**Kick-off: driverless pallet stacker for the hire fleet**

A rental firm wants a driverless pallet stacker that it can send to a different warehouse every few weeks. Hirers' staff will knock it, overload it and leave it dirty. We plan 200 a year. It is a middle-priced product.

**Work**
- Payload 1000 kg with the load centre at 600 mm; lift 1600 mm, reached with full load within 25 s.
- Pallets are 1200 x 1000 (entered along the 1200) and 1100 x 1100, with nothing across the floor under their openings. The openings take forks 680 mm over their outsides, each up to 210 wide, and are 100 high.
- At least 1 m/s loaded on the level, and ramps of 4 % with the load low.
- Six hours' work on a charge, and recharging without an operator within 1.5 hours.

**Limits**
- At most 1850 mm long, 950 wide and 2550 high, whatever the lift height, and 700 kg ready to work.
- Turning radius 1500 mm or less.
- Indoors, dusty, -10 to 45 °C.

**Safety and service**
- People on foot share the aisles. The truck must stop before it hurts anyone, in both directions of travel.
- Many hirers store food, so a damaged unit mustn't spill litres of oil.
- An overloaded or caught load must not be lifted.
- Wheels must be changeable at the hirer's site with a jack and hand tools.

**Making it**
Our works machines, presses, cuts and welds metal. Our usual suppliers cast, forge, extrude, mould plastics and rubber, cut gears, treat surfaces and build electronics.

# The design

## What the load does to the truck

The payload is 9.8 kN at 600 mm from the fork heels. The carriage adds about 130 kg, so the lift pulls 1130 x 9.81 = 11.1 kN. Width, mass and the pallets' open floor decide the layout.

| Choice | Taken | Weighed | Why it loses |
|---|---|---|---|
| Support | Fixed legs under the forks | Counterweight | Forks of 1150 leave a 700 long body. With its mass 600 behind a front axle that lies 100 behind the heel, it needs 1000 x 700 / 600 = 1170 kg |
| | | Legs outside the pallet | 1100 plus two 128 legs is 1356 wide |
| Mast | Single stage | Two stages | The single stage fits the height limit; a second adds uprights and rollers |
| Lift | Two chains, electric motor | Ram geared 2:1 | A 50 bore and 800 stroke hold 1.6 litres, plus the tank |
| | | Screw | 1.6 m of thread in the dust, and one nut as the only load path |
| Drive | One steered, driven wheel | Two driven wheels, steering by speed | The fixed load rollers lie 1070 away and would scrub sideways in every turn |

The load centre lies 162 mm inside the load rollers' axle, so at rest the payload can't tip the truck forward.

## Legs that fit inside the forks

Lowered, the fork's top is at 90 mm. Its underside is at 84 and the leg's top at 81. The leg is 128 wide between stiffeners 146 apart, which leaves 9 mm a side.

Each leg has one polyurethane roller, 80 x 84, rated 750 kg. The payload puts 849 kg on the pair. Even if they also carried the whole 600 kg truck, each would see 724 kg. That is 7.1 kN at 812 mm from the block that ties the leg to its upright. Two 20 mm rails closed by 10 mm plates have a section modulus of 53,100 mm³, so the stress is 109 MPa. The welds behind that point are to be tested.

## Forks and carriage

Each fork is 6 mm plate bent to a U, 188 x 55, with a flat bar along each wall. At the heel, 4.9 kN x 600 / 28,100 mm³ = 105 MPa. The outer bar reaches the fork's top because most of the moment leaves through that wall, beside the roller arm. The heel weld's ground toe is the fatigue point, at an estimated 230 MPa; its life in full lifts must be worked out before release.

The fork's top carries load right to the nose. Only the cheeks below it give way, by 6 mm, and trip a switch. A sensor in each nose looks ahead.

## Mast and rollers

The carriage rollers are 342 apart. The payload acts 672 mm in front of the chains, so each roller sees 9810 x 672 / 342 / 2 = 9.6 kN, or about 10.2 with the carriage. The 90 x 40 profile then bends at 10,200 x 342 / 39,100 = 89 MPa.

Contact is harder. On 23 mm of roller width it is about 706 MPa, while S355 first yields under the surface near 590. The track will bed in, so its life must be tested; if it pits or keeps spreading, the uprights need a harder steel.

## Lifting

The 16-tooth sprockets have a pitch radius of 32.5 mm, so the lower shaft needs 361 N m. A 44:24 gear pair brings that to 197 N m at a gearbox rated 330. Lifting at 100 mm/s takes 1.1 kW from a 2 kW motor. Its 10 N m brake holds 28 kN through the gearing.

Each duplex chain breaks at 31 kN and carries 5.5. One alone still has a factor of 2.8. Load washers weigh both chains, so an overload or a caught fork can only be lowered. One block holds the gearbox pilot and the shaft's third bearing, so both bores share a set-up and fix the gear centres.

## Driving and steering

On a 4 % ramp with 2 % rolling resistance, the wheel needs 1600 x 9.81 x 0.06 x 0.09 = 85 N m; the drive gives 103 continuously. At 3000 rpm through 23.5:1, the 180 wheel runs at 1.2 m/s.

Turning on the spot needs at most 0.8 x 7.4 kN x 46 / 4 = 68 N m, with the whole truck and the payload's share on that wheel. The steering gives 105. Two sprung castors, set to 900 N each, steady the body and leave the rest of that end's weight on the driven wheel.

The slewing bearing sits under a machined plate on three washers, so weld distortion in the deck doesn't reach its seat.

## Making 200 a year

At this volume, cut, bent and welded steel needs jigs but no moulds.

| Pieces | Material | Process | What it asks |
|---|---|---|---|
| Uprights | S355 | Rolled profile, sawn, drilled | No hole in the rollers' track |
| Leg rails, carriage plate, roller arms, head beam | S355 | Plasma | Precise bores finished after welding |
| Forks, deck, base plate, wall | S355 | Laser; forks bent | Flat blanks |
| Drive plate, gearbox block | S355, zinc-plated | Milled | Related seats in one set-up |
| Shell, covers, head | DC01 | Laser, bent or rolled | Corners that can be rolled |
| Electrical plate, rails | DX51D | Laser; rails bent | No paint |
| Lift gears | 16MnCr5 | Hobbed, case-hardened, ground | Room for the hob |
| Steering gears | C45 | Hobbed | As above |
| Lower shaft; top axle | 42CrMo4; hardened shaft steel | Sawn ground bar | One diameter, no shoulders |
| Bearing and axle blocks | 6061-T6 | Milled | Flat-bar sizes |
| Steering posts, wheel sleeves and caps | 11SMnPb30 | Turned | Round shapes |
| Battery slides | Acetal | Sawn | Plain strip |

Motors, gearboxes, wheels, bearings, chains, sensors, controls and the battery are bought; the 24 V distribution board is made to our drawing.

## Cables that survive movement

The head's leads rise in two fixed carriers. A spring reel without slip rings pays out the carriage's cable in one unbroken length. Tubes inside the forks take the tips' leads past the legs. The steered motor's cables hang from a boom, each with one end on the steering axis, so steering twists them without stretching them.

## Assembly and repair

The chassis and mast are welded and coated as one. Load rollers and castors go in first, then the lift drive, steered unit and bulkhead. The carriage drops in from above, followed by stops, axle and chains. Electrics, head, shell, battery, control panel and service cover complete the truck.

Load rollers and castors come out downward; the castor under the battery needs the battery out first. The driven wheel comes out with its unit, upward, once the shell, battery and electrical plate are off.

## Check against the brief

- **Payload and lift:** 1600 mm met; 1000 kg to be tested, for the roller track, the heel and leg welds, and sideways stability with the load raised.
- **Lift time:** not shown, as the creep over the last 30 mm has no set speed yet. It must be 4 mm/s or more: 15.7 + 7.5 = 23 s, plus starting and slowing, to be timed with full load.
- **Pallets:** sizes met, 680 over the forks, 188 each, 90 high. With a pallet against the heel plate, the tips stand about 30 beyond an 1100 one and would lift another close behind it. There the truck must stop 30 short, which puts the load centre at 1150 - 550 = 600; this stop is still to be programmed.
- **Speed:** met body first, 1.2 m/s; forks first it is held to 0.3. **Ramp:** torque met; grip to be tested.
- **Size:** met, 1653 x 856 x 2295. The raised carriage reaches 2093.
- **Mass:** met, 600 kg.
- **Turning radius:** met, 1310 mm to the bumper's corner.
- **Six hours:** 4.1 kWh x 0.8 / 470 W = 7 h; the average draw is to be tested.
- **Recharging:** 80 Ah at 80 A through side contacts takes 1 h; to be tested.
- **-10 to 45 °C and dust:** to be tested; the battery has a heater.
- **People:** body first, two corner scanners and a bumper stop the truck, to be tested; missed forks first. The rear scanner covers only the lane between the forks, and nothing guards the legs under raised forks or the tips' swing. The truck travels body first; forks-first travel and turns on the spot need marked zones without people. Before release for shared aisles, safety scanners must also cover the legs' outsides and all round the tips, pallets must travel high enough for them to see underneath, and forks-first travel and turns must be tested with dummies.
- **Oil:** met, no hydraulics.
- **Overload:** to be tested; the chain load washers allow only lowering above 12.1 kN in all or 7 kN on one chain.
- **Wheels on site:** met for the rollers, with the leg jacked 80 - 14 = 66 mm; one castor, which its spring lengthens by 6 once unloaded, needs the body jacked 230 + 6 - 32 = 204 mm to clear the base plate, to be tried with the forks raised; the other first needs two people to lift out the 52 kg battery; missed for the driven wheel, whose unit needs a hoist. Before release, the driven wheel must come out downward without its unit, and the castors' screws must go in from below; both changes are to be tried on a jack.
- **Moves and knocks:** not shown. The head beam has a lifting eye, but the time to set up each new warehouse must be worked out, and knocks to the shell, mast and fork tips tested.
- **Price:** not costed; this must be done for 200 a year before release.

The model doesn't yet have the changes required above before release: it still lacks the added scanner cover, the higher travel position for pallets, a driven wheel that comes out downward without its unit, and castor screws that go in from below.

design.py (build123d, millimetres) builds the pieces and their assembly, and ends with product, the parts list, where each made piece names the folder of its shop programs. Its other words: bodies: what moves as one, the first standing still; joins: how the copies of a body hold; joints: a tree, each at 0 in the pose drawn; stops: copies that meet at the end of a range; couples: gears, screws, belts and cables; rolls: how it runs on the floor; springs: their two ends; cables: drawn only; order: each copy with the way it comes from, and how far; show: about six seconds of the product at work; along: threaded on before the wire is fixed; carries: the load of its use; yearly: how many are made in a year; spec: the ratings, loads, sizes and flows of such a product; drives: what moves each axis; tools: tool points with their payload. Part 1 of 6:

FILE: design.py
"""Driverless fork-over pallet stacker, 1000 kg, 1600 mm lift.

The datum is the floor under the bumper's nose: x toward the fork tips, y across, z up.
Pieces of the body that occur once are drawn on that datum, the others about their own.
"""

import math

from build123d import *


# Body shell
LENGTH, WIDTH, HEIGHT = 1653, 856, 2295
BUMPER_T, BUMPER_Z = 28, (42, 66)
BUMPER_RAIL_T = 8
BODY_X, HALF = BUMPER_T, WIDTH / 2 - BUMPER_T
BODY_Z, BODY_TOP, CORNER_R = 32, 1215, 75
SKIN, SHEET, TAPPED = 2, 3, 4  # covers; brackets; sheet that is tapped M4
SLOPE, SLOPE_Z, CREST_R = 60, 881, 55
BAND_SEAM = 118
SLOT_X, SLOT_Z = 215, (86, 130)  # the scanners look out here
DOOR_X, DOOR_Z, DOOR_R, SEAM = 128, (185, 801), 45, 0.75
DOOR_FRONT_HOLES = [(y, z) for y in (-265, 0, 265) for z in (DOOR_Z[0] + 20, DOOR_Z[1] - 20)]
DOOR_MID = sum(DOOR_Z) / 2
DOOR_SIDE_HOLES = [(110, DOOR_MID + k * 248) for k in (-1, 0, 1)]
VENT_X, VENT_Z, VENT_PITCH, VENT_COUNT, VENT_SIZE = 320, 300, 24, 20, (66, 8)
GRILLE = (258, 252)
SPEAKER_HOLES = [(GRILLE[0] + dx, 345) for dx in (-26, 26)]
RATING_AT, RATING_SIZE, RATING_T = (370, 162), (108, 65), 2
RATING_HOLES = [(RATING_AT[0] + dx, RATING_AT[1] + dz) for dx in (-50, 50) for dz in (-28, 28)]
CHARGE_AT, CHARGE_SIZE, CHARGE_BAR_PITCH, CHARGE_STUD = (238, 198), (172, 70), 31, 60
CHARGE_HOLES = [(CHARGE_AT[0] + dx, CHARGE_AT[1]) for dx in (-93, 93)]
BUMPER_FRONT_HOLES = [(y, sum(BUMPER_Z) / 2) for y in (-250, 0, 250)]
BUMPER_SIDE_HOLES = [(x, sum(BUMPER_Z) / 2) for x in (150, 325)]
TIE_X, TIE_BAR = 288, 14
TIE_Z = BODY_TOP - SKIN - TIE_BAR / 2
PANEL_HOLES = [(TIE_X, y) for y in (-300, 300)]
LUG_AT, UPPER_LUG_AT, LUG_LEG = (378, 250), (345, 1150), 32  # the screws that hold the shell

# Control panel: u runs to the operator's right, v up the slope
RIM_W, RIM_LOW, PANEL_END = 16, 21, 346
SCREEN_AT, SCREEN_SIZE, SCREEN_GLASS, SCREEN_CUT = (0, 188), (220, 168), (168, 122), (204, 152)
SCREEN_SCREWS = [(a * 109, b * 50) for a in (-1, 1) for b in (-1, 1)]  # their tips bear on the panel
STOP_AT, KEY_AT, SELECTOR_AT = (245, 216), (-245, 216), (-285, 148)
BUTTONS_AT = [(-205, 148), (205, 148), (285, 148)]
CONTROL_HOLE = 22.3  # IEC 60947-5-1, 22 mm devices
LATCHES_AT, LATCH_CUT = [(-210, 48), (210, 48)], (72, 28)

# Mast and chassis
MAST_X, MAST_W, MAST_D, MAST_T, MAST_TOP = 353, 90, 40, 12, 2244
MAST_Y = HALF - SKIN
BODY_END = MAST_X + MAST_W
MAST_MID, WEB_Y = MAST_X + MAST_W / 2, MAST_Y - MAST_T
WEB_HOLE_Y = 391  # threads in an upright's back run into its web, beside the rollers' track
CLIP_Z = (1475, 1740)  # spare threads for cable clips
BASE_T, WALL_T, WALL_TOP = 10, 12, 330
WALL_X = MAST_X - WALL_T
WALL_PORT, WALL_PORT_SIZE = (-215, 300), (90, 36)  # cables to the lift motor
DECK_X, DECK_HALF, DECK_Z, DECK_T = 45, 358, 230, 12
DECK_TOP = DECK_Z + DECK_T
BRACE_Y = 168
HEAVY = 25  # the head beam's plate, and heavy flat bar
BEAM_Z, EYE_Z = (2128, 2232), 2262
BEAM_X = MAST_X - HEAVY
CAP_HOLES = [(MAST_MID + dx, 0) for dx in (-25, 25)]
LEG_X, LEG_Z, LEG_GAP, RAIL_T = (332, 1323), (26, 81), 88, 20
LEG_NOSE, LEG_NOSE_ANGLE = (50, 45), 45  # long and high; the slant of its flanks
LEG_PLATE_T, LEG_PLATE_END, LEG_BAR = 10, 1195, 50  # each leg is a closed box from the wall to its wheel
FOOT_BAR = (100, 45)
FOOT_TOP = LEG_Z[0] + FOOT_BAR[1]
LINER_PATH, LINER_TOP = [(95, 55), (140, 110), (140, 321), (SLOT_X, MAST_Y - 2)], 172

# Bulkhead and what hangs on it
BULKHEAD_X, BULKHEAD_TOP = MAST_X - TAPPED, 1186
BULKHEAD_HOLES = [(s * WEB_HOLE_Y, z) for s in (1, -1) for z in (400, 750, 1100)]
SPARE_HOLES = [(y, 880) for y in (-230, -215, -200)]
REEL_AT, REEL_SIZE, REEL_PORT, REEL_PORT_D = (130, 348), (120, 56), (88, 385), 22  # pays out the carriage's cable
REEL_HOLES, REEL_OUTLET = [(REEL_AT[0] + s * 66, 385) for s in (1, -1)], (381, 58, 350)
FANS_AT, FAN_PITCH, FAN_T = [(-110, 832), (110, 832)], 105, 25
FAN_HOLES = [(y + a * FAN_PITCH / 2, z + b * FAN_PITCH / 2) for y, z in FANS_AT for a in (-1, 1) for b in (-1, 1)]
HAND_SLOT, TRUNK_PORT, TRUNK_PORT_SIZE = (0, 927), (-50, 1150), (70, 16)
ANTENNA_X, ANTENNA_Y, ANTENNA_Z = 373, 150, 1163
ANTENNA_HOLES = [(s * ANTENNA_Y + dy, ANTENNA_Z - 24) for s in (1, -1) for dy in (-6, 6)]
CARRIER_Y, CARRIER_SIZE, CARRIER_Z, CARRIER_PITCH, CARRIER_R = 223, (18, 38), 1180, 20, 52
CARRIER_FOOT = [(dy, CARRIER_Z - 14) for dy in (-13, 13)]
CARRIER_HEAD, CARRIER_LUG = [(dy, BEAM_Z[0] + 14) for dy in (-13, 13)], [(28, BEAM_Z[0] + dz) for dz in (12, 26)]
CARRIER_PORT_Z, CARRIER_PORT_SIZE = 1135, (32, 20)
CARRIER_PORTS = [(s * CARRIER_Y, CARRIER_PORT_Z) for s in (1, -1)]
PLATE_X, PLATE_HALF, PLATE_Z = 331, 350, (340, 1115)  # electrical plate
PLATE_HOLES = [(y, z) for y in (-335, 335) for z in (PLATE_Z[0] + 15, 735, PLATE_Z[1] - 15)]
# Control gear: (y, z) of each copy, width, height, depth, number of sockets and how many stand in a row
GEAR = {
    "Traction drive": ([(-75, 660)], 100, 150, 50, 7, 3),
    "Lift drive": ([(-185, 660)], 100, 150, 50, 6, 3),
    "Steering drive": ([(-288, 660)], 84, 120, 40, 6, 3),
    "Main fuse": ([(-85, 535)], 80, 30, 35, 2, 2),
    "Contactor": ([(-165, 510), (-235, 510), (265, 880)], 60, 55, 60, 4, 3),
    "Pre-charge relay": ([(-285, 1030)], 66, 60, 45, 3, 3),
    "Bus bar": ([(-210, 420)], 130, 36, 35, 6, 6),
    "Braking chopper": ([(-92, 425)], 76, 120, 45, 2, 2),
    "Converter": ([(-312, 470)], 64, 130, 40, 3, 3),
    "Navigation controller": ([(215, 1030)], 200, 120, 55, 12, 6),
    "Safety controller": ([(20, 1050)], 150, 100, 60, 22, 7),
    "Router": ([(-150, 1050)], 130, 90, 35, 6, 6),
}
GEAR_HOLES = [(y, z + s * (h / 2 + 7)) for at, _, h, *_ in GEAR.values() for y, z in at for s in (-1, 1)]
BOARD_AT, BOARD_SIZE, BOARD_T, BOARD_HOLE, BOARD_LIFT = (-265, 865), (130, 90), 1.6, 3.2, 8
BOARD_HOLES = [(a * (BOARD_SIZE[0] / 2 - 5), b * (BOARD_SIZE[1] / 2 - 5)) for a in (-1, 0, 1) for b in (-1, 1)]
BOARD_PLUGS = {"safety": (-42, 29), "navigation": (-14, 29), "router": (14, 29), "fan 1": (-36, -29), "fan 2": (-8, -29), "inlet": (46, -29)}
PLUG_H = 10  # the board's sockets
BOARD_POSTS = [(BOARD_AT[0] - u, BOARD_AT[1] + v) for u, v in BOARD_HOLES]
TIE_RAIL_X, TIE_RAIL_Y, TIE_RAIL_Z, TIE_RAIL_H = 215, (-322, -36), (925, 770), 20  # the loom is tied to these
TIE_RAIL_HOLES = [(TIE_RAIL_Y[0] - 17, 0), (TIE_RAIL_Y[1] + 17, 0)]
BOOM_Z, BOOM_HOLES = 905, [(y, 880) for y in (-14, 14)]  # the steered unit's leads hang from here
BATTERY_X, BATTERY_Y, BATTERY_TOP = (97, 327), (115, 355), 747
SLIDE_Y, SLIDE_X, SLIDE_SIZE, SLIDE_SINK = (146, 348), (62, 322), (14, 6), 0.8  # the battery slides out on these
SLIDE_HOLES, BATTERY_Z = [(x, 0) for x in (SLIDE_X[0] + 20, sum(SLIDE_X) / 2, SLIDE_X[1] - 20)], DECK_TOP + SLIDE_SIZE[1]
CLAMP_Y, CLAMP_PITCH, CLAMP_HOLE = 265, 100, 18
CLAMP_ROWS = [CLAMP_Y - CLAMP_PITCH / 2, CLAMP_Y + CLAMP_PITCH / 2]
PLATE_CLAMP_HOLES = [(y, BATTERY_TOP + CLAMP_HOLE) for y in CLAMP_ROWS]

# Steered drive wheel
STEER_X, WHEEL_D, WHEEL_W, STEER_RANGE = 195, 180, 46, 90
MODULE, GEAR_TEETH, PINION_TEETH, BACKLASH = 2, 110, 22, 0.12
GEAR_Z, GEAR_T, SLEW_BORE, SLEW_SPLIT, SLEW_D, SLEW_T, SLEW_SINK = 202, 18, 120, 166, 205, 25, 2
SLEW_SEAT = SLEW_D + 0.05
DRIVE_T, DRIVE_WASHER = 15, (13, 37, 3)  # the drive plate stands on three washers, so the welded deck can't warp it
DRIVE_Z, DRIVE_HOLES = DECK_TOP + DRIVE_WASHER[2], [(75, 90), (310, 90), (215, -140)]
DRIVE_TOP = DRIVE_Z + DRIVE_T
PINION_ANGLE, PINION_SHAFT, PINION_Z, PINION_L = 225, 14, 201, 31
REDUCER_PILOT, REDUCER_PITCH = 50, 56
POST_R, POST_D, POST_ANGLE, DOG_T, DOG_HOLES = 128, 20, 103, 6, [(96, -12), (96, 12)]
MOTOR_TOP, MOTOR_SOCKET, BRAKE_R = 460, (-46, 420), 38.5  # the power socket faces away from the battery's leads
GLANDS = {  # nylon cable glands: thread, its length, spanner size, height, cable, and lock nut across and high; its x
    "Motor gland": ((25, 10, 30, 30, 15, 32, 6), STEER_X),
    "Lead gland": ((12, 8, 15, 21, 6, 18, 5), STEER_X + 35),
}

# Passive wheels
CASTOR_X, CASTOR_Y, CASTOR_D, CASTOR_TRAIL = 250, 296, 75, 28
CASTOR_TRAVEL, CASTOR_CROWN, CASTOR_SPRING = 6, (84, 100), (42, 6, 139, 75)  # each way; z; across, wire, seat and fitted length
CASTOR_HOLES = [(a * 34, b * 34) for a in (-1, 1) for b in (-1, 1)]
LOAD_X, LOAD_D, LOAD_W, LOAD_PIN = 1265, 80, 84, 20
LOAD_BEARING, LOAD_SINK = (20, 47, 14), 2  # 6204, and how deep it lies in the hub

# Lift
LIFT, OVERTRAVEL, CHAIN_Y, TOP_Z = 1600, 10, 297, 2180
PITCH, CHAIN_ROLLER, CHAIN_H, CHAIN_W, CHAIN_GAP, CHAIN_ROW = 12.7, 8.5, 11.8, 28.4, 7.8, 13.9  # ISO 606 08B-2; the width is over its plates
CHAIN_PIN, CHAIN_BUSH, INNER_LINK, LINK_PLATE, MIDDLE_PLATE = 4.45, 4.5, 11.3, 1.5, 2.4  # ISO 606 08B-2
SPROCKET_TEETH, CHAIN_RUN = 16, 160  # pitches between the shafts
SPROCKET_R = PITCH / 2 / math.sin(math.pi / SPROCKET_TEETH)
LOW_Z, CHAIN_X = TOP_Z - CHAIN_RUN * PITCH, MAST_MID + SPROCKET_R
SHAFT_D, SHAFT_BEARING = 30, (30, 62, 25)  # BS2-2206, since the lower shaft bows and the wall is welded
SPACER = (40, 4.5)  # a tube between the bearings, in place of shoulders on a shaft too long for the lathe
KEY_SIZE, KEY_DEPTH, KEY_Y = (8, 7, 40), 4, 293.5  # DIN 6885 A
KEYWAY = 3.3  # its depth in a hub
BLOCK_Y, BLOCK_W, BLOCK_BOLT, BLOCK_FOOT, BLOCK_HALF, BLOCK_LIP = 243, 35, 43, 14, 36, 3
BLOCK_LENGTH, LEDGE_H = 100, 30
BLOCK_HOLES = [(s * (BLOCK_Y + BLOCK_W / 2), k * BLOCK_BOLT) for s in (1, -1) for k in (1, -1)]
SHOULDER_Y = BLOCK_Y + BLOCK_LIP
HUB_Y, SHAFT_END, AXLE_END = SHOULDER_Y + SHAFT_BEARING[2], 316, 314
SHAFT_L, AXLE_L = 2 * SHAFT_END - 2, 2 * AXLE_END + 0.6  # the end washers clamp all that sits on the lower shaft, and leave the idlers free
IDLER_RACE = 35  # the idlers run on needle rollers round a fixed axle
# A planetary gearmotor drives the lower shaft through a spur pair; one block holds its pilot and a third bearing, and so sets their centres
LIFT_BOX_Y, LIFT_SIZE = (60, 177), 108
LIFT_PILOT, LIFT_BOX_PCD, OUTPUT_D, OUTPUT_KEY, OUTPUT_KEY_DEPTH = (80, 15), 108, 32, (10, 8, 40), 5  # across and long; DIN 6885 A
LIFT_MODULE, LIFT_TEETH, LIFT_PINION_TEETH = 2.5, 44, 24
LIFT_MESH = 10 * 360 / LIFT_TEETH  # the pinion stands over the gear's tenth gap
MOUNT_T, MOUNT_X, MOUNT_Z = 30, 460, (90, 304)  # the gearbox block: thick, its front, bottom and top
MOUNT_Y = LIFT_BOX_Y[1] + MOUNT_T
MOUNT_HOLES = [(MOUNT_Y - MOUNT_T / 2, z) for z in (MOUNT_Z[0] + 14, MOUNT_Z[1] - 14)]
MOUNT_SINK, LIFT_BOX_SINK = (20, 19), (14, 9)  # counterbores for M12 and M8, across and deep
LIFT_GEAR_Y, LIFT_GEAR_L, LIFT_GEAR_HUB, LIFT_GEAR_FACE = LIFT_BOX_Y[1] + SHAFT_BEARING[2], 44, 46, (8, 38)
LIFT_PINION_Y, LIFT_PINION_L, LIFT_PINION_HUB, LIFT_PINION_FACE = 195, 46, 50, (14, 46)
GEAR_COVER_Y, GEAR_COVER_Z, GEAR_COVER_HOLES = 252, (86, 270), [(LIFT_BOX_Y[1] + 12, z) for z in (125, 254)]
LIFT_SOCKET = (-60, WALL_PORT[1])
ROLLER_D, ROLLER_Z, ROLLER_STUB = 65.4, (108, 450), 25  # the rollers are matched to the profile's track
BUFFER, BUFFER_X = (20, 10, 8), 432  # across, high and its stud; the lower ones' place
DISC_Z, DISC_D, DISC_T, DISC_BEVEL = 2123, 50, 15, 3
STOP_Z = ROLLER_Z[1] + ROLLER_D / 2 + LIFT + OVERTRAVEL + BUFFER[1]
STOP_HOLES = [(MAST_MID, DISC_Z), (MAST_MID, DISC_Z + 45)]

# Carriage and forks
FORK_L, FORK_W, FORK_H, FORK_SPREAD, FORK_TOP, FORK_T, FORK_R = 1150, 188, 55, 680, 90, 6, 8
HEEL_X, FORK_Y = LENGTH - FORK_L, (FORK_SPREAD - FORK_W) / 2
CARRIAGE_T, CARRIAGE_Z, SILL_Z, LINTEL_Z = 30, (35, 424), 220, 373
BACK_X = HEEL_X - CARRIAGE_T
FORK_INSIDE, FORK_UNDER = FORK_W / 2 - FORK_T, FORK_TOP - FORK_T
ARM_X, ARM_Y, ARM_T, ARM_Z, ARM_EAR = 362, 335, 20, (100, 430), 30
STIFFENER, DUCT, DUCT_END = (15, 30), (12, 1.5), 1365  # flat bar against a fork's inner wall, and the tube on it for the leads
STIFFENER_BEVEL = FORK_R  # the bar against the outer wall is as thick, reaches the fork's top, and is bevelled for its bend
DUCT_AT = (STIFFENER[0] - FORK_INSIDE - DUCT[0] / 2, FORK_TOP - FORK_H + STIFFENER[1] + DUCT[0] / 2)
DUCT_X = BACK_X + 15  # its mouth lies in the plate's notch, past the leads' bend
ANCHOR_Z, ANCHOR_SIZE, ANCHOR_STUD = 274, (77, 65, 50), 22
ANCHOR_BEVEL = 3  # clears the roller arm's weld, a fillet of 8 at most
STUD_TOP, STUD_LENGTH, NUT_H, LOCK_NUT_H, NYLOC_H = 455, 230, 10.8, 6, 14.4  # two M12 studs on each side set the forks level
YOKE_SIZE, YOKE_TONGUE, YOKE_SLIT = (70, 25, 22), 14, 3  # its beam; the slit parts the tongue into a finger for each row of the chain
YOKE_NOSE, YOKE_NECK = 6, 7  # from its pin to the fingers' end, and to the beam
YOKE_BACK = YOKE_NECK + YOKE_SIZE[2]
LOAD_CELL, E_CLIP = (12.5, 25, 12), (3.2, 7, 0.6)  # a load washer under each yoke nut; DIN 6799
CHAIN_ENDS = (14, 23)  # pitches from the lower shaft to the free bush that ends the return run, and the loaded run
TAKE_UP_Z, YOKE_Z = LOW_Z + (CHAIN_ENDS[0] + 1) * PITCH, LOW_Z + (CHAIN_ENDS[1] - 1) * PITCH  # the yokes' pins
CHAIN_LENGTH = 2 * CHAIN_RUN + SPROCKET_TEETH - (CHAIN_ENDS[1] - CHAIN_ENDS[0])  # pitches
TAKE_UP_SEAT = ANCHOR_Z + ANCHOR_SIZE[2] / 2 + LOCK_NUT_H
TAKE_UP_TRAVEL = YOKE_Z - TAKE_UP_Z - 2 * YOKE_BACK - LOCK_NUT_H  # the rated load stretches the chain by 10
TAKE_UP_GIVE = 12  # the other way, when the forks land on something
# A switch sees each take-up yoke only from 2 below its place to 20 above it, so a worn chain or a broken return run stops the lift
SLACK_AT, SLACK_FACE_Y, SLACK_TAB_Y = (450, TAKE_UP_Z + YOKE_BACK - 2), CHAIN_Y - YOKE_SIZE[1] / 2 - 2, 252
ANCHOR_HOLES = [(a * 22.5, b * 15) for a in (-1, 1) for b in (-1, 1)]
# The fork's top runs on to the nose and carries the load; only the cheeks under its rim give way
TIP_X, TIP_TRAVEL, TIP_T, TIP_TAPER, TIP_R, TIP_NOTCH, TONGUE_HALF = 1514, 6, 6, 20, 22, 20, 76
TIP_GUIDE, TIP_LEAD_Y, SPRING_L, RIB_T, RIB_H, TIP_GAP = 52, 27, 25, 12, 25, 1
FORK_END, TIP_AXIS_Z = TIP_X - TIP_TRAVEL, FORK_UNDER - RIB_T - TIP_GAP - RIB_H / 2
TIP_RIB_X = FORK_END + SPRING_L
TIP_SCREW = (12, 120, 10, 16, 18, 9, 6)  # ISO 7379: shoulder, thread and head, each across and long; key
TIP_BACK_X, TIP_BUSH = TIP_RIB_X - TIP_SCREW[1], (12, 14, 15)
TIP_SLOT, TIP_LEAD_HOLE = (15, 13), 12.5  # one screw guides the tip in two bushes; the other floats in this slot and only keeps it level
EYE_SIZE, EYE_WINDOW, EYE_FACE_X = (50, 36, 16), (30, 9), LENGTH - TIP_TRAVEL - 2
EYE_TOP, EYE_BACK_X = FORK_UNDER - RIB_T, EYE_FACE_X - EYE_SIZE[0]
EYE_HOLES, EYE_SINK = [(EYE_FACE_X - 17, s * 10) for s in (1, -1)], 4.5
COILS = {  # outer diameter, wire, active coils, free and fitted length
    "Tip spring": (17, 1.6, 5, 32, SPRING_L),
    "Heel spring": (14, 1.2, 6, 33, SPRING_L),
    "Take-up spring": (20, 1.8, 9, 88, TAKE_UP_Z + YOKE_NECK - TAKE_UP_SEAT),
}
FLAP_AXIS, FLAP_LEAN, FLAP_SWING = (506, 223.5), 4.5, 5.6  # the heel plate
KNOB_Y, KNOB_DROP, KNOB_SIZE, KNOB_THREAD = 150, 87.7, (25, 15), (6, 11)  # the drop is from the hinge
KNOB_BEVEL = 9  # as long as the plate's stroke, so a pallet's deck cams the knobs back when the forks come down
FLAP_SCREW, FLAP_SWITCH = (8, 20, 6, 11, 13, 5.5, 4), (-172, 165)  # ISO 7379
FLAP_STOPS, FLAP_STOP_D, FLAP_STOP_X = [(s * KNOB_Y, 135.3) for s in (-1, 1)], 18, 492.45  # counterbores for the screws' heads
FLAP_SPRINGS, FLAP_SEAT_X = [(y, 136) for y in (-110, 110)], 487.3
HINGE_HOLES = [(y, SILL_Z - 13) for y in (-120, 0, 120)]
CAMERA_AT, CAMERA_SIZE, CAMERA_TILT, CAMERA_PIVOT = (507, 342), (184, 46, 38), 8, (488, 350)
CAMERA_HOLES = [(HEEL_X - CARRIAGE_T / 2, y) for y in (-78, 78)]
SHELF_Z, SHELF_X, SHELF_Y, SHELF_HOLES = 415, 395, (-160, 245), [(y, 404) for y in (25, 165)]
JUNCTION_X, JUNCTION_Y, JUNCTION_H, JUNCTION_HOLES = (368, 466), (32, 74), 28, [(405, 53), (450, 53)]
BOX_UNDER = SHELF_Z - SHEET - JUNCTION_H

# Head and sensors
HEAD_X, HEAD_Z, HEAD_FLAT, HEAD_SWEEP, HEAD_R, EAR_Z, NOTCH_Z, NOTCH_Y = 175, (2015, 2240), 165, 13, 50, 1940, 2165, 236
HEAD_HOLES = [(x, z) for x in (373, 422) for z in (1965, 2215)]
HEAD_DECK_Z, HEAD_PORT_Y, HEAD_PORT_D = 2160, 112, 22
HEAD_DECK_HOLES = [(y, BEAM_Z[0] + 12) for y in (-160, -110, 110, 160)]
CONDUIT, CONDUIT_PATH, CONDUIT_R = (8, 1), [(255, 135), (255, 265), (308, 265)], 25
LAMP_HOLES = [(x, s * 190) for x in (228, 268) for s in (1, -1)]  # for warning lamps, which are an option
LIDAR_X, GUARD_HALF, GUARD_X = 250, 90, (181, 321)
LIDAR_HOLES = [(a * 25, b * 59) for a in (-1, 1) for b in (-1, 1)]
DOME_HOLES = [(0, -17), (0, 17)]
HOOD_X, HOOD_Y, HOOD_Z = (445, 578), (192, 274), (2127, 2225)
HOOD_HOLES = [(y, z) for y in (138, 178) for z in (2152, 2208)]
HOOD_END, HOOD_END_HOLES = 235, [(216, z) for z in (2143, 2199)]  # the flange across its end
WIRE_AT, WIRE_HOLES = (462, 228), [(465, 233), (515, 233)]
SCANNER_X, SCANNER_Y, SCANNER_TOP, REAR_SCANNER = 105, 330, 176, (441, 122)
SCANNER_HOLES, HANGER_HOLES = [(-15, 0), (15, 0)], [(-14, -58), (14, -58)]
REAR_SCANNER_HOLES = [(y, 98) for y in (-40, 40)]
MARK_Z, MARK_Y, MARK_BAR = (1262, 1662), 340, (16, 40)  # height switches
MARK_HOLES, MARK_SLOTS = [(WEB_HOLE_Y, -7), (WEB_HOLE_Y, 7)], [((WEB_HOLE_Y, 0), 28, 4.5, 90), ((MARK_Y + 10, 0), 34, 8.5, 0)]
PENDANT_AT, PENDANT_HOLES = (MAST_MID, 1250), [(0, 30), (0, 75)]

# Metric threads: pitch and clearance hole
PITCHES = {2: 0.4, 3: 0.5, 4: 0.7, 5: 0.8, 6: 1, 8: 1.25, 10: 1.5, 12: 1.75}
CLEAR = {2: 2.4, 3: 3.4, 4: 4.5, 5: 5.5, 6: 6.6, 8: 9, 10: 11, 12: 13.5}
CLINCH_HOLE = 8.7  # for an M6 self-clinching nut

EDGE, LEAD_IN = 0.5, 1  # chamfers
TIGHT, RING_TIGHT = 0.04, 0.02  # the interference of a pressed stud; of a bearing ring in its N7 seat
SINK, DRILL_POINT = 2.24, 0.6  # a countersink across, in screw diameters; the slope of a 118 degree point

CUT = Mode.SUBTRACT
UPWARD, DOWNWARD = (Align.CENTER, Align.CENTER, Align.MIN), (Align.CENTER, Align.CENTER, Align.MAX)
PANEL = Plane((BODY_X, 0, SLOPE_Z), x_dir=(0, -1, 0), z_dir=(-math.sin(math.radians(SLOPE)), 0, math.cos(math.radians(SLOPE))))
CREST_X = BODY_X + (BODY_TOP - SLOPE_Z) / math.tan(math.radians(SLOPE))


def polar(r, angle, x=0, y=0):
    return x + r * math.cos(math.radians(angle)), y + r * math.sin(math.radians(angle))


PINION_AT = polar(MODULE * (GEAR_TEETH + PINION_TEETH) / 2, PINION_ANGLE, STEER_X)
REDUCER_HOLES = [polar(REDUCER_PITCH / math.sqrt(2), 90 * k) for k in range(4)]
SLEW_INNER_HOLES = [polar(71, 30 + 60 * k) for k in range(6)]
SLEW_OUTER_HOLES = [polar(93.5, 15 + 60 * k) for k in range(6)]
POSTS_AT = [polar(POST_R, s * POST_ANGLE, STEER_X) for s in (1, -1)]
HOME_AT = (STEER_X + POST_R, 0)
LIFT_MOTOR_AT = polar(LIFT_MODULE * (LIFT_TEETH + LIFT_PINION_TEETH) / 2, LIFT_MESH, MAST_MID, LOW_Z)
LIFT_BOX_HOLES = [polar(LIFT_BOX_PCD / 2, 45 + 90 * k, *LIFT_MOTOR_AT) for k in range(4)]


# ---------------------------------------------------------------- features


def side(y):
    """The upright plane along the truck at y, with x and z as its axes; it faces -y."""
    return Plane.XZ.offset(-y)


def cross(x):
    """The upright plane across the truck at x, with y and z as its axes; it faces +x."""
    return Plane.YZ.offset(x)


def level(z):
    return Plane.XY.offset(z)


def leaning(x, z, angle):
    """A plane across the truck through (x, z) that looks upward by the angle."""
    return Plane((x, 0, z), x_dir=(0, 1, 0), z_dir=(math.cos(math.radians(angle)), 0, math.sin(math.radians(angle))))


def on(way, at, points):
    """Places on a face that looks along way ("+x", "-z", ...) and lies at that coordinate."""
    axis, sign = "xyz".index(way[1]), 1 if way[0] == "+" else -1
    normal = [sign * (k == axis) for k in range(3)]
    across = [(0, sign, 0), (-sign, 0, 0), (1, 0, 0)][axis]
    return [Plane((*p[:axis], at, *p[axis:]), x_dir=across, z_dir=normal).location for p in points]


def flanks(at, points, inward=False):
    """The same places on both sides of the truck."""
    return on("-y" if inward else "+y", at, points) + on("+y" if inward else "-y", -at, points)


def moved(points, *centres):
    return [(a + u, b + v) for a, b in centres for u, v in points]


def both(half):
    """An outline that is symmetric about its first coordinate's zero."""
    return [*half, *[(-c[0], *c[1:]) for c in reversed(half)]]


def left_and_right(half):
    """An outline that is symmetric about its second coordinate's zero."""
    return [*half, *[(c[0], -c[1], *c[2:]) for c in reversed(half)]]


def pairs(points):
    """These points and their twins on the truck's other side."""
    return [(s * y, z) for y, z in points for s in (1, -1)]


def outline(corners, mode=Mode.ADD):
    """A polygon in the open sketch; a corner's third number is its radius."""
    points = [c[:2] for c in corners]
    if sum(a[0] * b[1] - a[1] * b[0] for a, b in zip(points, points[1:] + points[:1])) < 0:
        points.reverse()
    face = Face(Wire.make_polygon(points))
    for x, y, r in (c for c in corners if len(c) > 2):
        face = face.fillet_2d(r, [face.vertices().sort_by_distance((x, y, 0))[0]])
    add(face, mode=mode)


def window(u, v, r=0, mode=Mode.ADD):
    """A rectangle in the open sketch, over the spans u and v."""
    outline([(a, b, r) if r else (a, b) for a, b in ((u[0], v[0]), (u[1], v[0]), (u[1], v[1]), (u[0], v[1]))], mode)


def strip(path, t, radii):
    """The section of a bent sheet: the metal lies to the left of the path; radii are the inside ones."""
    points = [Vector(*p) for p in path]
    radii = radii if isinstance(radii, list) else [radii] * (len(path) - 2)
    left = [(b - a).normalized().rotate(Axis.Z, 90) for a, b in zip(points, points[1:])]
    near, far = [path[0]], [tuple(points[0] + left[0] * t)[:2]]
    for p, a, b, r in zip(points[1:], left, left[1:], radii):
        outer = a.cross(b).Z > 0
        q = p + (a + b) * (t / (1 + a.dot(b)))
        near.append((p.X, p.Y, r + t * outer))
        far.append((q.X, q.Y, r + t * (not outer)))
    outline([*near, path[-1], tuple(points[-1] + left[-1] * t)[:2], *reversed(far)])


def block(x, y, z, mode=Mode.ADD):
    """A box over three spans."""
    with Locations((sum(x) / 2, sum(y) / 2, sum(z) / 2)):
        Box(abs(x[1] - x[0]), abs(y[1] - y[0]), abs(z[1] - z[0]), mode=mode)


def boss(places, d, height):
    with Locations(*places):
        Cylinder(d / 2, height, align=UPWARD)


def drill(places, d, depth):
    with Locations(*places):
        Cylinder(d / 2, depth, align=DOWNWARD, mode=CUT)


def drill_pocket(places, d, height):
    """A hole with the drill's point; the places lie where its full diameter ends."""
    with Locations(*places):
        add(turned([(0, -d / 2 * DRILL_POINT), (d / 2, 0), (d / 2, height), (0, height)]), mode=CUT)


def tap_blind(places, m, depth):
    """A blind thread, with its core hole running on under it."""
    drill(places, m, depth)
    drill(places, round(m - PITCHES[m], 1), depth + 2 * PITCHES[m])


def countersink(places, m, depth, sunk=0):
    """For ISO 10642 screws, whose heads lie so far under the face."""
    r = SINK * m / 2 + sunk
    drill(places, CLEAR[m], depth)
    with Locations(*places):
        Cone(0, r, r, align=DOWNWARD, mode=CUT)


def lead_in(places, d, size=EDGE):
    """A chamfer at the mouth of a bore."""
    with Locations(*places):
        Cone(d / 2, d / 2 + size, size, align=DOWNWARD, mode=CUT)


def hexagon(across, z, height, mode=Mode.ADD):
    face = Face(Wire.make_polygon([(*polar(across / math.sqrt(3), 60 * k), z) for k in range(6)]))
    extrude(face, amount=height, dir=(0, 0, 1), mode=mode)


def turned(profile):
    """A round piece from its half section, (radius, z) or (radius, z, fillet)."""
    with BuildPart() as piece:
        with BuildSketch(Plane.XZ):
            outline(profile)
        revolve(axis=Axis.Z)
    return piece.part


def ring(bore, d, length, z=0):
    return turned([(bore / 2, z), (d / 2, z), (d / 2, z + length), (bore / 2, z + length)])


def gear_outline(teeth, module=MODULE):
    """The face of a spur gear with involute teeth, 20 degrees; a gap lies on +x."""
    pitch_r, step = module * teeth / 2, 360 / teeth
    base, root, tip = pitch_r * math.cos(math.radians(20)), pitch_r - 1.25 * module, pitch_r + module

    def half_gap(r):
        rolled = [math.tan(a) - a for a in (math.acos(min(base / r, 1)), math.radians(20))]
        return math.degrees((math.pi * module + 2 * BACKLASH) / 4 / pitch_r + rolled[0] - rolled[1])

    start = max(base, root + 0.38 * module)
    flank = [(r, half_gap(r)) for r in (start, (start + tip) / 2, tip)]
    foot = [(root, math.degrees(0.2 / root)), (root + 0.3, flank[0][1] - math.degrees(0.22 / root)), flank[0]]
    arcs = [[(root, -foot[0][1]), (root, 0), foot[0]], foot, flank, [flank[2], (tip, step / 2), (tip, step - flank[2][1])]]
    arcs += [[(r, step - a) for r, a in reversed(arc)] for arc in (flank, foot)]
    return Face(Wire([Edge.make_three_point_arc(*[polar(r, a + k * step) for r, a in arc]) for k in range(teeth) for arc in arcs]))


def chamfered_bore(d, length):
    """A bore along z from 0, with a lead-in at both ends."""
    r = d / 2
    add(turned([(0, 0), (r + EDGE, 0), (r, EDGE), (r, length - EDGE), (r + EDGE, length), (0, length)]), mode=CUT)


# ---------------------------------------------------------------- chassis and mast, one weldment


def make_base_plate():
    x, y, r = BODY_X + SKIN + 0.5, MAST_Y - 0.5, CORNER_R - SKIN
    with BuildPart() as plate:
        with BuildSketch(level(BODY_Z)):
            outline([(x, -y, r), (WALL_X, -y), (WALL_X, y), (x, y, r)])
            with Locations((STEER_X, 0)):
                Circle(POST_R + 10, mode=CUT)  # the drive unit comes up through here
            for s in (1, -1):  # castors and leg rails
                outline([(CASTOR_X - 84, s * 181, 20), (WALL_X, s * 181), (WALL_X, s * (CASTOR_Y + 84)), (CASTOR_X - 84, s * (CASTOR_Y + 84), 84)], CUT)
        extrude(amount=BASE_T)
    return plate.part


RAIL_Y = [s * FORK_Y + dy for s in (1, -1) for dy in (-LEG_GAP / 2, LEG_GAP / 2 + RAIL_T)]  # each rail's +y face


def make_tower_wall():
    with BuildPart() as wall:
        with BuildSketch(cross(WALL_X)):
            window((0.5 - MAST_Y, MAST_Y - 0.5), (BODY_Z, WALL_TOP))
            for y in RAIL_Y:
                window((y - RAIL_T - 0.2, y + 0.2), (BODY_Z, LEG_Z[1]), mode=CUT)
            with Locations(WALL_PORT):
                SlotOverall(*WALL_PORT_SIZE, mode=CUT)
            window((MOUNT_Y + 0.5, BLOCK_Y - 0.5), (LOW_Z - 40, LOW_Z + 40), 3, CUT)  # the lift gear's rim runs in here
        extrude(amount=WALL_T)
        drill(on("+x", MAST_X, moved(BLOCK_HOLES, (0, LOW_Z))), 8, WALL_T)
        drill(on("+x", MAST_X, MOUNT_HOLES), 12, WALL_T)
        drill(on("+x", MAST_X, REAR_SCANNER_HOLES), 5, WALL_T)
        drill(on("+x", MAST_X, pairs([LUG_AT])), 6, WALL_T)
    return wall.part


def make_deck_brace():
    with BuildPart() as brace:
        with BuildSketch(side(0)):
            outline([(150, BODY_Z + BASE_T), (WALL_X, BODY_Z + BASE_T), (WALL_X, DECK_Z), (70, DECK_Z), (70, 208, 10), (150, 180, 20)])
            window((195, 300), (90, 190), 25, CUT)
        extrude(amount=BASE_T)
    return brace.part


HANGER_AT = [(SCANNER_X + u, s * (SCANNER_Y + v)) for s in (1, -1) for u, v in HANGER_HOLES]
DECK_CLAMP_HOLES = [(BATTERY_X[0] - CLAMP_HOLE, y) for y in CLAMP_ROWS]
DECK_SLIDE_HOLES = moved(SLIDE_HOLES, *[(0, y) for y in SLIDE_Y])
CASTORS_AT = [(CASTOR_X, s * CASTOR_Y) for s in (1, -1)]


def make_deck():
    with BuildPart() as deck:
        with BuildSketch(level(DECK_Z)):
            outline([(DECK_X, -DECK_HALF, 30), (WALL_X, -DECK_HALF), (WALL_X, DECK_HALF), (DECK_X, DECK_HALF, 30)])
            with Locations((STEER_X, 0)):  # the whole drive lifts out through here
                Circle(MODULE * (GEAR_TEETH + 2) / 2 + 2.5, mode=CUT)
            with Locations(PINION_AT):
                Circle(REDUCER_PILOT / 2 + 3, mode=CUT)
            window((STEER_X, WALL_X), (-18, 18), mode=CUT)
        extrude(amount=DECK_T)
        drill(on("+z", DECK_TOP, DRIVE_HOLES), 12, DECK_T)
        drill(on("+z", DECK_TOP, DECK_CLAMP_HOLES), 6, DECK_T)
        drill(on("+z", DECK_TOP, DECK_SLIDE_HOLES), 4, DECK_T)
        countersink(on("+z", DECK_TOP, POSTS_AT + moved(CASTOR_HOLES, *CASTORS_AT)), 8, DECK_T)
        countersink(on("+z", DECK_TOP, HANGER_AT), 4, DECK_T)
    return deck.part


def make_battery_slide():
    with BuildPart() as bar:
        block(SLIDE_X, (-SLIDE_SIZE[0] / 2, SLIDE_SIZE[0] / 2), (DECK_TOP, BATTERY_Z))
        countersink(on("+z", BATTERY_Z, SLIDE_HOLES), 4, SLIDE_SIZE[1], SLIDE_SINK)
    return bar.part


def make_battery_tray():
    x, y0, y1 = BATTERY_X[1] + 0.5, BATTERY_Y[0] - 0.5, BATTERY_Y[1] + 0.5
    with BuildPart() as tray:  # a fence on the deck, welded from outside and open to the service cover
        with BuildSketch(level(DECK_TOP)):
            strip([(x - 160, y1), (x, y1), (x, y0), (x - 160, y0)], SKIN, SKIN)
        extrude(amount=50)
    return tray.part


def make_slot_liner():
    half = (LINER_TOP - BODY_Z - BASE_T) / 2
    with BuildPart() as liner:
        with BuildSketch():
            strip(LINER_PATH, SKIN, SKIN)
        extrude(amount=half, both=True)
        with Locations(*[Location((*LINER_PATH[-1], z), (0, 0, 45)) for z in (-half, half)]):
            Box(120, 10, 60, mode=CUT)  # the shell's fittings slide past
    return liner.part


def make_leg_rail():
    (x0, x1), (z0, z1), axle = LEG_X, LEG_Z, on("+y", 0, [(LOAD_X, LOAD_D / 2)])
    with BuildPart() as rail:
        with BuildSketch(side(0)):
            outline([(x0, z0), (LOAD_X - 120, z0), (LOAD_X - 22, 14, 40), (LOAD_X + 22, 14, 40), (x1, z0), (x1, z1, 8), (x0, z1)])
        extrude(amount=RAIL_T)
        drill(axle, LOAD_PIN, RAIL_T)
        lead_in(axle, LOAD_PIN, LEAD_IN)
        drill(on("+z", z1, [(LOAD_X, -RAIL_T / 2)]), 8, z1 - LOAD_D / 2)  # locks the pin
    return rail.part


def make_leg_plate():
    with BuildPart() as plate:  # top and bottom of a leg
        with BuildSketch():
            window((MAST_X, LEG_PLATE_END), (-LEG_GAP / 2, LEG_GAP / 2))
        extrude(amount=LEG_PLATE_T)
    return plate.part


def make_leg_block():
    with BuildPart() as bar:  # between the rails of a leg, at the upright
        Box(LEG_BAR, LEG_GAP, LEG_Z[1] - LEG_Z[0] - 2 * LEG_PLATE_T)
    return bar.part


def nose_side(reach):
    """Half the width of a leg's nose, so far beyond the rails."""
    return LEG_GAP / 2 + RAIL_T - reach * math.tan(math.radians(LEG_NOSE_ANGLE))


def make_leg_nose():
    with BuildPart() as nose:  # joins the rails' ends, and steers a pallet's blocks aside
        with BuildSketch(level(LEG_Z[0])):
            outline(left_and_right([(LEG_X[1] + reach, nose_side(reach)) for reach in (0, LEG_NOSE[0])]))
        extrude(amount=LEG_NOSE[1])
    return nose.part


FOOT_Y, BUFFER_Y = (RAIL_Y[1], MAST_Y - 0.5), ARM_Y + ARM_T / 2


def make_foot_block():
    with BuildPart() as bar:  # welded all round to its leg; the upright's whole section stands on it; turned over for the other side
        block((MAST_X, MAST_X + FOOT_BAR[0]), FOOT_Y, (-FOOT_BAR[1] / 2, FOOT_BAR[1] / 2))
        for way, z in (("+z", FOOT_BAR[1] / 2), ("-z", -FOOT_BAR[1] / 2)):
            tap_blind(on(way, z, [(BUFFER_X, BUFFER_Y)]), 6, BUFFER[2] + 2)
    return bar.part


def upright(s):
    """Rolled mast profile, open toward the middle; s is the sign of its y. No hole breaks into a roller's track."""
    outer, face = "+y" if s > 0 else "-y", s * MAST_Y
    with BuildPart() as channel:
        with BuildSketch(level(FOOT_TOP)):
            window((MAST_X, BODY_END), (face, s * (MAST_Y - MAST_D)))
            window((MAST_X + MAST_T, BODY_END - MAST_T), (s * WEB_Y, 0), mode=CUT)
        extrude(amount=MAST_TOP - FOOT_TOP)
        drill(on(outer, face, HEAD_HOLES), 4, MAST_T)
        drill(on(outer, face, STOP_HOLES), 10, MAST_T)
        tap_blind(on("-x", MAST_X, [p for p in BULKHEAD_HOLES if p[0] * s > 0]), 5, 10)
        tap_blind(on("-x", MAST_X, [(s * WEB_HOLE_Y, z) for z in CLIP_Z]), 4, 8)
        tap_blind(on("+z", MAST_TOP, moved(CAP_HOLES, (0, s * (MAST_Y - MAST_T / 2)))), 4, 10)
        if s > 0:
            tap_blind(on(outer, face, moved(PENDANT_HOLES, PENDANT_AT)), 4, 7)
            tap_blind(on("-x", MAST_X, moved(MARK_HOLES, *[(0, z) for z in MARK_Z])), 4, 11)
        else:  # room for the tips of the rating plate's screws
            drill(on(outer, face, [p for p in RATING_HOLES if p[0] > MAST_X]), CLEAR[5], MAST_T)
    return channel.part


def make_pendant_upright():
    return upright(1)


def make_plain_upright():
    return upright(-1)


CARRIER_HEAD_HOLES = moved(CARRIER_HEAD, (CARRIER_Y, 0)) + moved(CARRIER_LUG, (-CARRIER_Y, 0))
CARRIER_FOOT_HOLES = moved(CARRIER_FOOT, (CARRIER_Y, 0), (-CARRIER_Y, 0))

def make_head_beam():
    with BuildPart() as beam:
        with BuildSketch(cross(BEAM_X)):
            outline([(-MAST_Y, BEAM_Z[0]), (MAST_Y, BEAM_Z[0]), (MAST_Y, BEAM_Z[1]), (43, BEAM_Z[1], 15), (0, EYE_Z + 48, 25), (-43, BEAM_Z[1], 15), (-MAST_Y, BEAM_Z[1])])
            for s in (1, -1):  # ears that carry the ledges
                y0, y1, z = s * (BLOCK_Y - 8), s * (BLOCK_Y + BLOCK_W + 8), BEAM_Z[0] - LEDGE_H - 6
                outline([(y0, TOP_Z), (y0, z, 6), (y1, z, 6), (y1, TOP_Z)])
        extrude(amount=HEAVY)
        drill(on("+x", MAST_X, [(0, EYE_Z - 3)]), 25, HEAVY)  # lifting eye
        drill(on("+x", MAST_X, moved(BLOCK_HOLES, (0, TOP_Z))), 8, HEAVY)
        tap_blind(on("+x", MAST_X, HOOD_HOLES), 5, 12)
        tap_blind(on("+x", MAST_X, CARRIER_HEAD_HOLES), 4, 10)
        tap_blind(on("-x", BEAM_X, HEAD_DECK_HOLES), 5, 12)
    return beam.part


def make_mast_cap():
    with BuildPart() as cap:  # turned over for the other side
        with BuildSketch():
            window((BEAM_X - 2, BODY_END), (MAST_T / 2 - MAST_D, MAST_T / 2), 2)
        extrude(amount=SHEET / 2, both=True)
        drill(on("+z", SHEET / 2, CAP_HOLES), CLEAR[4], SHEET)
    return cap.part


def make_top_stop():
    with BuildPart() as stop:  # lies in the channel; turned round for the other side
        block((-30, 30), (-HEAVY / 2, HEAVY / 2), (STOP_Z, STOP_HOLES[1][1] + 20))
        drill(on("-y", -HEAVY / 2, [(0, DISC_Z)]), CLEAR[10], HEAVY)
        countersink(on("-y", -HEAVY / 2, [(0, STOP_HOLES[1][1])]), 10, HEAVY)
        tap_blind(on("-z", STOP_Z, [(0, 0)]), 6, BUFFER[2] + 2)
    return stop.part


def make_stop_disc():
    r = DISC_D / 2
    with BuildPart() as disc:
        add(turned([(0, 0), (r - EDGE, 0), (r, EDGE), (r, DISC_T - DISC_BEVEL), (r - DISC_BEVEL, DISC_T), (0, DISC_T)]))
        countersink([Pos(0, 0, DISC_T)], 10, DISC_T)
    return disc.part


# ---------------------------------------------------------------- drive and steering, one unit on its own plate


def make_drive_plate():
    centre, edge = on("-z", DRIVE_Z, [(STEER_X, 0)]), SLEW_D / 2 + 7.5
    with BuildPart() as plate:  # never welded, so the bearing's seat stays flat and round
        with BuildSketch(level(DRIVE_Z)):
            outline([(52, edge, 20), (52, -160, 30), (235, -160, 20), (WALL_X - 6, -30, 20), (WALL_X - 6, edge, 20)])
            with Locations((STEER_X, 0)):
                Circle(SLEW_SPLIT / 2 + 1, mode=CUT)
        extrude(amount=DRIVE_T)
        drill(centre, SLEW_SEAT, SLEW_SINK)
        lead_in(centre, SLEW_SEAT)
        drill(on("+z", DRIVE_TOP, [PINION_AT]), REDUCER_PILOT, DRIVE_T)
        lead_in(on("+z", DRIVE_TOP, [PINION_AT]), REDUCER_PILOT)
        drill(on("+z", DRIVE_TOP, moved(SLEW_OUTER_HOLES, (STEER_X, 0))), CLEAR[8], DRIVE_T)
        drill(on("+z", DRIVE_TOP, moved(REDUCER_HOLES, PINION_AT)), 5, DRIVE_T)
        drill(on("+z", DRIVE_TOP, [HOME_AT]), 12, DRIVE_T)  # M12 x 1, straight-ahead switch
        drill(on("+z", DRIVE_TOP, DRIVE_HOLES), CLEAR[12], DRIVE_T)
    return plate.part


def make_ring_gear():
    with BuildPart() as gear:
        extrude(gear_outline(GEAR_TEETH), amount=GEAR_T, dir=(0, 0, 1))
        chamfered_bore(SLEW_BORE, GEAR_T)
        drill(on("+z", GEAR_T, SLEW_INNER_HOLES), CLEAR[8], GEAR_T)
        drill(on("+z", GEAR_T, DOG_HOLES), 6, GEAR_T)
    return gear.part


PINION_FACE, PINION_HUB, PINION_KEY, PINION_KEYWAY = GEAR_T + 2, 30, (5, 5, 25), 9.3  # DIN 6885 A


def make_pinion():
    with BuildPart() as pinion:
        extrude(gear_outline(PINION_TEETH), amount=PINION_FACE, dir=(0, 0, 1))
        boss([Pos()], PINION_HUB, PINION_L)
        chamfered_bore(PINION_SHAFT, PINION_L)
        block((0, PINION_KEYWAY), (-PINION_KEY[0] / 2, PINION_KEY[0] / 2), (0, PINION_L), CUT)
    return pinion.part


def make_steering_dog():
    with BuildPart() as dog:  # meets the posts just beyond the range
        with BuildSketch():
            outline([(84, -22, 3), (106, -22, 5), (116, -12, 5), (POST_R + 8, -12, 3), (POST_R + 8, 12, 3), (116, 12, 5), (106, 22, 5), (84, 22, 3)])
        extrude(amount=DOG_T)
        drill(on("+z", DOG_T, DOG_HOLES), CLEAR[6], DOG_T)
    return dog.part


POST_L, POST_THREAD = DECK_Z - GEAR_Z + DOG_T + 2, (8, 16)


def make_steering_post():
    r = POST_D / 2
    with BuildPart() as post:
        add(turned([(0, -POST_L), (r - LEAD_IN, -POST_L), (r, LEAD_IN - POST_L), (r, -EDGE), (r - EDGE, 0), (0, 0)]))
        tap_blind([Pos()], *POST_THREAD)
    return post.part


FLANGE_T, GEARCASE_R = 18, 58  # of the wheel gearbox


def make_wheel_gearbox():
    axle, inner = WHEEL_D / 2, WHEEL_W / 2 + 3
    with BuildPart() as case:  # bevel and planetary stages; it carries the wheel on both sides
        boss([Pos(0, 0, GEAR_Z - FLANGE_T)], 160, FLANGE_T)
        boss([Pos(0, 0, GEAR_Z)], SLEW_BORE - 0.05, GEAR_T + 6)
        for y, thick in ((-inner, 36), (inner + 12, 12)):
            with BuildSketch(side(y)):
                window((-48, 48), (axle, GEAR_Z - FLANGE_T))
                with Locations((0, axle)):
                    Circle(GEARCASE_R)
            extrude(amount=thick)
        boss(on("-y", -inner - 36, [(0, axle)]), 84, 6)
        drill(on("+y", inner + 8, [(0, axle)]), 40.1, 2 * inner + 28)
        drill(on("+z", GEAR_Z, SLEW_INNER_HOLES), 8, FLANGE_T)
    return case.part


def wheel_centre(d, width, hub):
    """A dished wheel centre about z."""
    r, w = d / 2, width / 2
    return [(hub, -w), (hub + 4, 4 - w), (r - 8, 4 - w), (r - 5, -w), (r, -w), (r, w), (r - 5, w), (r - 8, w - 4), (hub + 4, w - 4), (hub, w)]


def tyre(bore, d, width, crown):
    return turned([(bore / 2, -width / 2), (d / 2, -width / 2, crown), (d / 2, width / 2, crown), (bore / 2, width / 2)])


def make_drive_wheel():
    w = WHEEL_W / 2 + 2.9
    return turned([(0, -w - 19), (20, -w - 19), (20, -w), (28, -w), *wheel_centre(WHEEL_D - 30, WHEEL_W, 28), (28, w), (20, w), (20, w + 7), (0, w + 7)])


def make_drive_tyre():
    return tyre(WHEEL_D - 30, WHEEL_D, WHEEL_W, 5)


def make_traction_motor():
    z = GEAR_Z + GEAR_T + 6
    with BuildPart() as motor:
        boss([Pos(0, 0, z)], 110, MOTOR_TOP - 70 - z)
        with Locations((0, 0, 325)), PolarLocations(55, 16):
            Box(6, 6, 100, mode=CUT)  # cooling grooves
        block((MOTOR_SOCKET[0] - 7, MOTOR_SOCKET[0] + 7), (-12, 12), (MOTOR_TOP - 70, MOTOR_SOCKET[1]))  # socket for power and brake
    return motor.part


def make_traction_brake():
    return turned([(0, MOTOR_TOP - 70), (BRAKE_R, MOTOR_TOP - 70), (BRAKE_R, MOTOR_TOP - 28, 2), (0, MOTOR_TOP - 28)])


def make_traction_encoder():
    return turned([(0, MOTOR_TOP - 28), (30, MOTOR_TOP - 28), (30, MOTOR_TOP, 4), (0, MOTOR_TOP)])


def slew_race(gap):
    r, z = SLEW_SPLIT / 2 + gap, SLEW_T / 2 + 1
    return [(r, z - 4), (r + 4, z), (r, z + 4)]


def make_slew_inner_ring():
    r = SLEW_SPLIT / 2
    with BuildPart() as inner:
        add(turned([(SLEW_BORE / 2, 0), (r, 0), *slew_race(0), (r, SLEW_T), (SLEW_BORE / 2, SLEW_T)]))
        drill(on("+z", SLEW_T, SLEW_INNER_HOLES), CLEAR[8], SLEW_T)
        drill(on("+z", SLEW_T, SLEW_INNER_HOLES), 14.5, 9)
    return inner.part


def make_slew_outer_ring():
    r, z0, z1 = SLEW_SPLIT / 2 + 0.1, SLEW_SINK, SLEW_SINK + SLEW_T
    with BuildPart() as outer:
        add(turned([(SLEW_D / 2, z0), (r, z0), *slew_race(0.1), (r, z1), (SLEW_D / 2 - 0.5, z1), (SLEW_D / 2, z1 - 0.5)]))
        drill(on("+z", z1, SLEW_OUTER_HOLES), 8, SLEW_T)
    return outer.part


def make_steering_reducer():
    with BuildPart() as reducer:  # two planetary stages; z = 0 is its face on the drive plate
        with BuildSketch():
            RectangleRounded(REDUCER_PITCH + 13, REDUCER_PITCH + 13, 6, rotation=45)
        extrude(amount=8)
        boss([Pos(0, 0, -6)], REDUCER_PILOT - 0.04, 6)
        boss([Pos()], 60, 82)
        drill(on("+z", 8, REDUCER_HOLES), CLEAR[5], 8)
        drill(on("-z", -6, [(0, 0)]), 20.1, 30)
    return reducer.part


def make_steering_motor():
    with BuildPart() as motor:
        with BuildSketch(level(82)):
            RectangleRounded(60, 60, 8)
        extrude(amount=80)
    return motor.part


def make_steering_encoder():
    return turned([(0, 162), (28, 162), (28, 188, 4), (0, 188)])


def on_shaft(d, z):
    """A key's place on a shaft along z."""
    return Plane((d / 2, 0, z), x_dir=(0, 0, 1), z_dir=(1, 0, 0)).location


def keyseat(place, size, depth):
    """A pocket for a round-ended key: place lies on the shaft's skin, with its x along the shaft."""
    with BuildSketch(Plane(place)) as slot:
        SlotOverall(size[2], size[0])
    extrude(slot.sketch, amount=-depth, mode=CUT)


STEERING_SHAFT_END = PINION_Z + 0.5 - DRIVE_TOP
PINION_KEY_AT = on_shaft(PINION_SHAFT, PINION_Z + PINION_L / 2 - DRIVE_TOP)


def make_steering_output():
    r, shoulder = PINION_SHAFT / 2 - 0.01, PINION_Z + PINION_L - DRIVE_TOP
    with BuildPart() as shaft:
        add(turned([(0, STEERING_SHAFT_END), (r, STEERING_SHAFT_END), (r, shoulder), (10, shoulder), (10, 23.9), (0, 23.9)]))
        keyseat(PINION_KEY_AT, PINION_KEY, 3)
        drill(on("-z", STEERING_SHAFT_END, [(0, 0)]), 5, 14)
    return shaft.part


def make_key(size, depth):
    with BuildPart() as key:  # z = 0 is the shaft's skin
        with BuildSketch(level(-depth)):
            SlotOverall(size[2] - 0.1, size[0] - 0.02)
        extrude(amount=size[1])
    return key.part


# ---------------------------------------------------------------- passive wheels


PLUNGER_COLLAR, PLUNGER_HEAD = CASTOR_CROWN[1] + 4, (156, 164)


def make_castor_housing():
    low, lip, roof = PLUNGER_COLLAR + CASTOR_TRAVEL, PLUNGER_HEAD[0] - CASTOR_TRAVEL, sum(CASTOR_SPRING[2:])
    with BuildPart() as housing:
        with BuildSketch(level(DECK_Z - 12)):
            RectangleRounded(90, 90, 10)
        extrude(amount=12)
        add(turned([(25.05, low), (35, low), (35, DECK_Z), (0, DECK_Z), (0, roof), (29.2, roof), (29.2, lip), (25.05, lip)]))
        drill(on("+z", DECK_Z, CASTOR_HOLES), 8, 12)
    return housing.part


def make_castor_plunger():
    """Slides in the housing between its collar and its head, and holds the swivel bearing"""
    z, (neck, top), (d, _, seat, _) = CASTOR_CROWN[1], PLUNGER_HEAD, CASTOR_SPRING
    outside = [(37, z), (37, PLUNGER_COLLAR), (25, PLUNGER_COLLAR), (25, neck), (29, neck), (29, top)]
    return turned([(0, z + 34), (15.05, z + 34), (15.05, z), *outside, (d / 2 + 1, top), (d / 2 + 1, seat), (0, seat)])
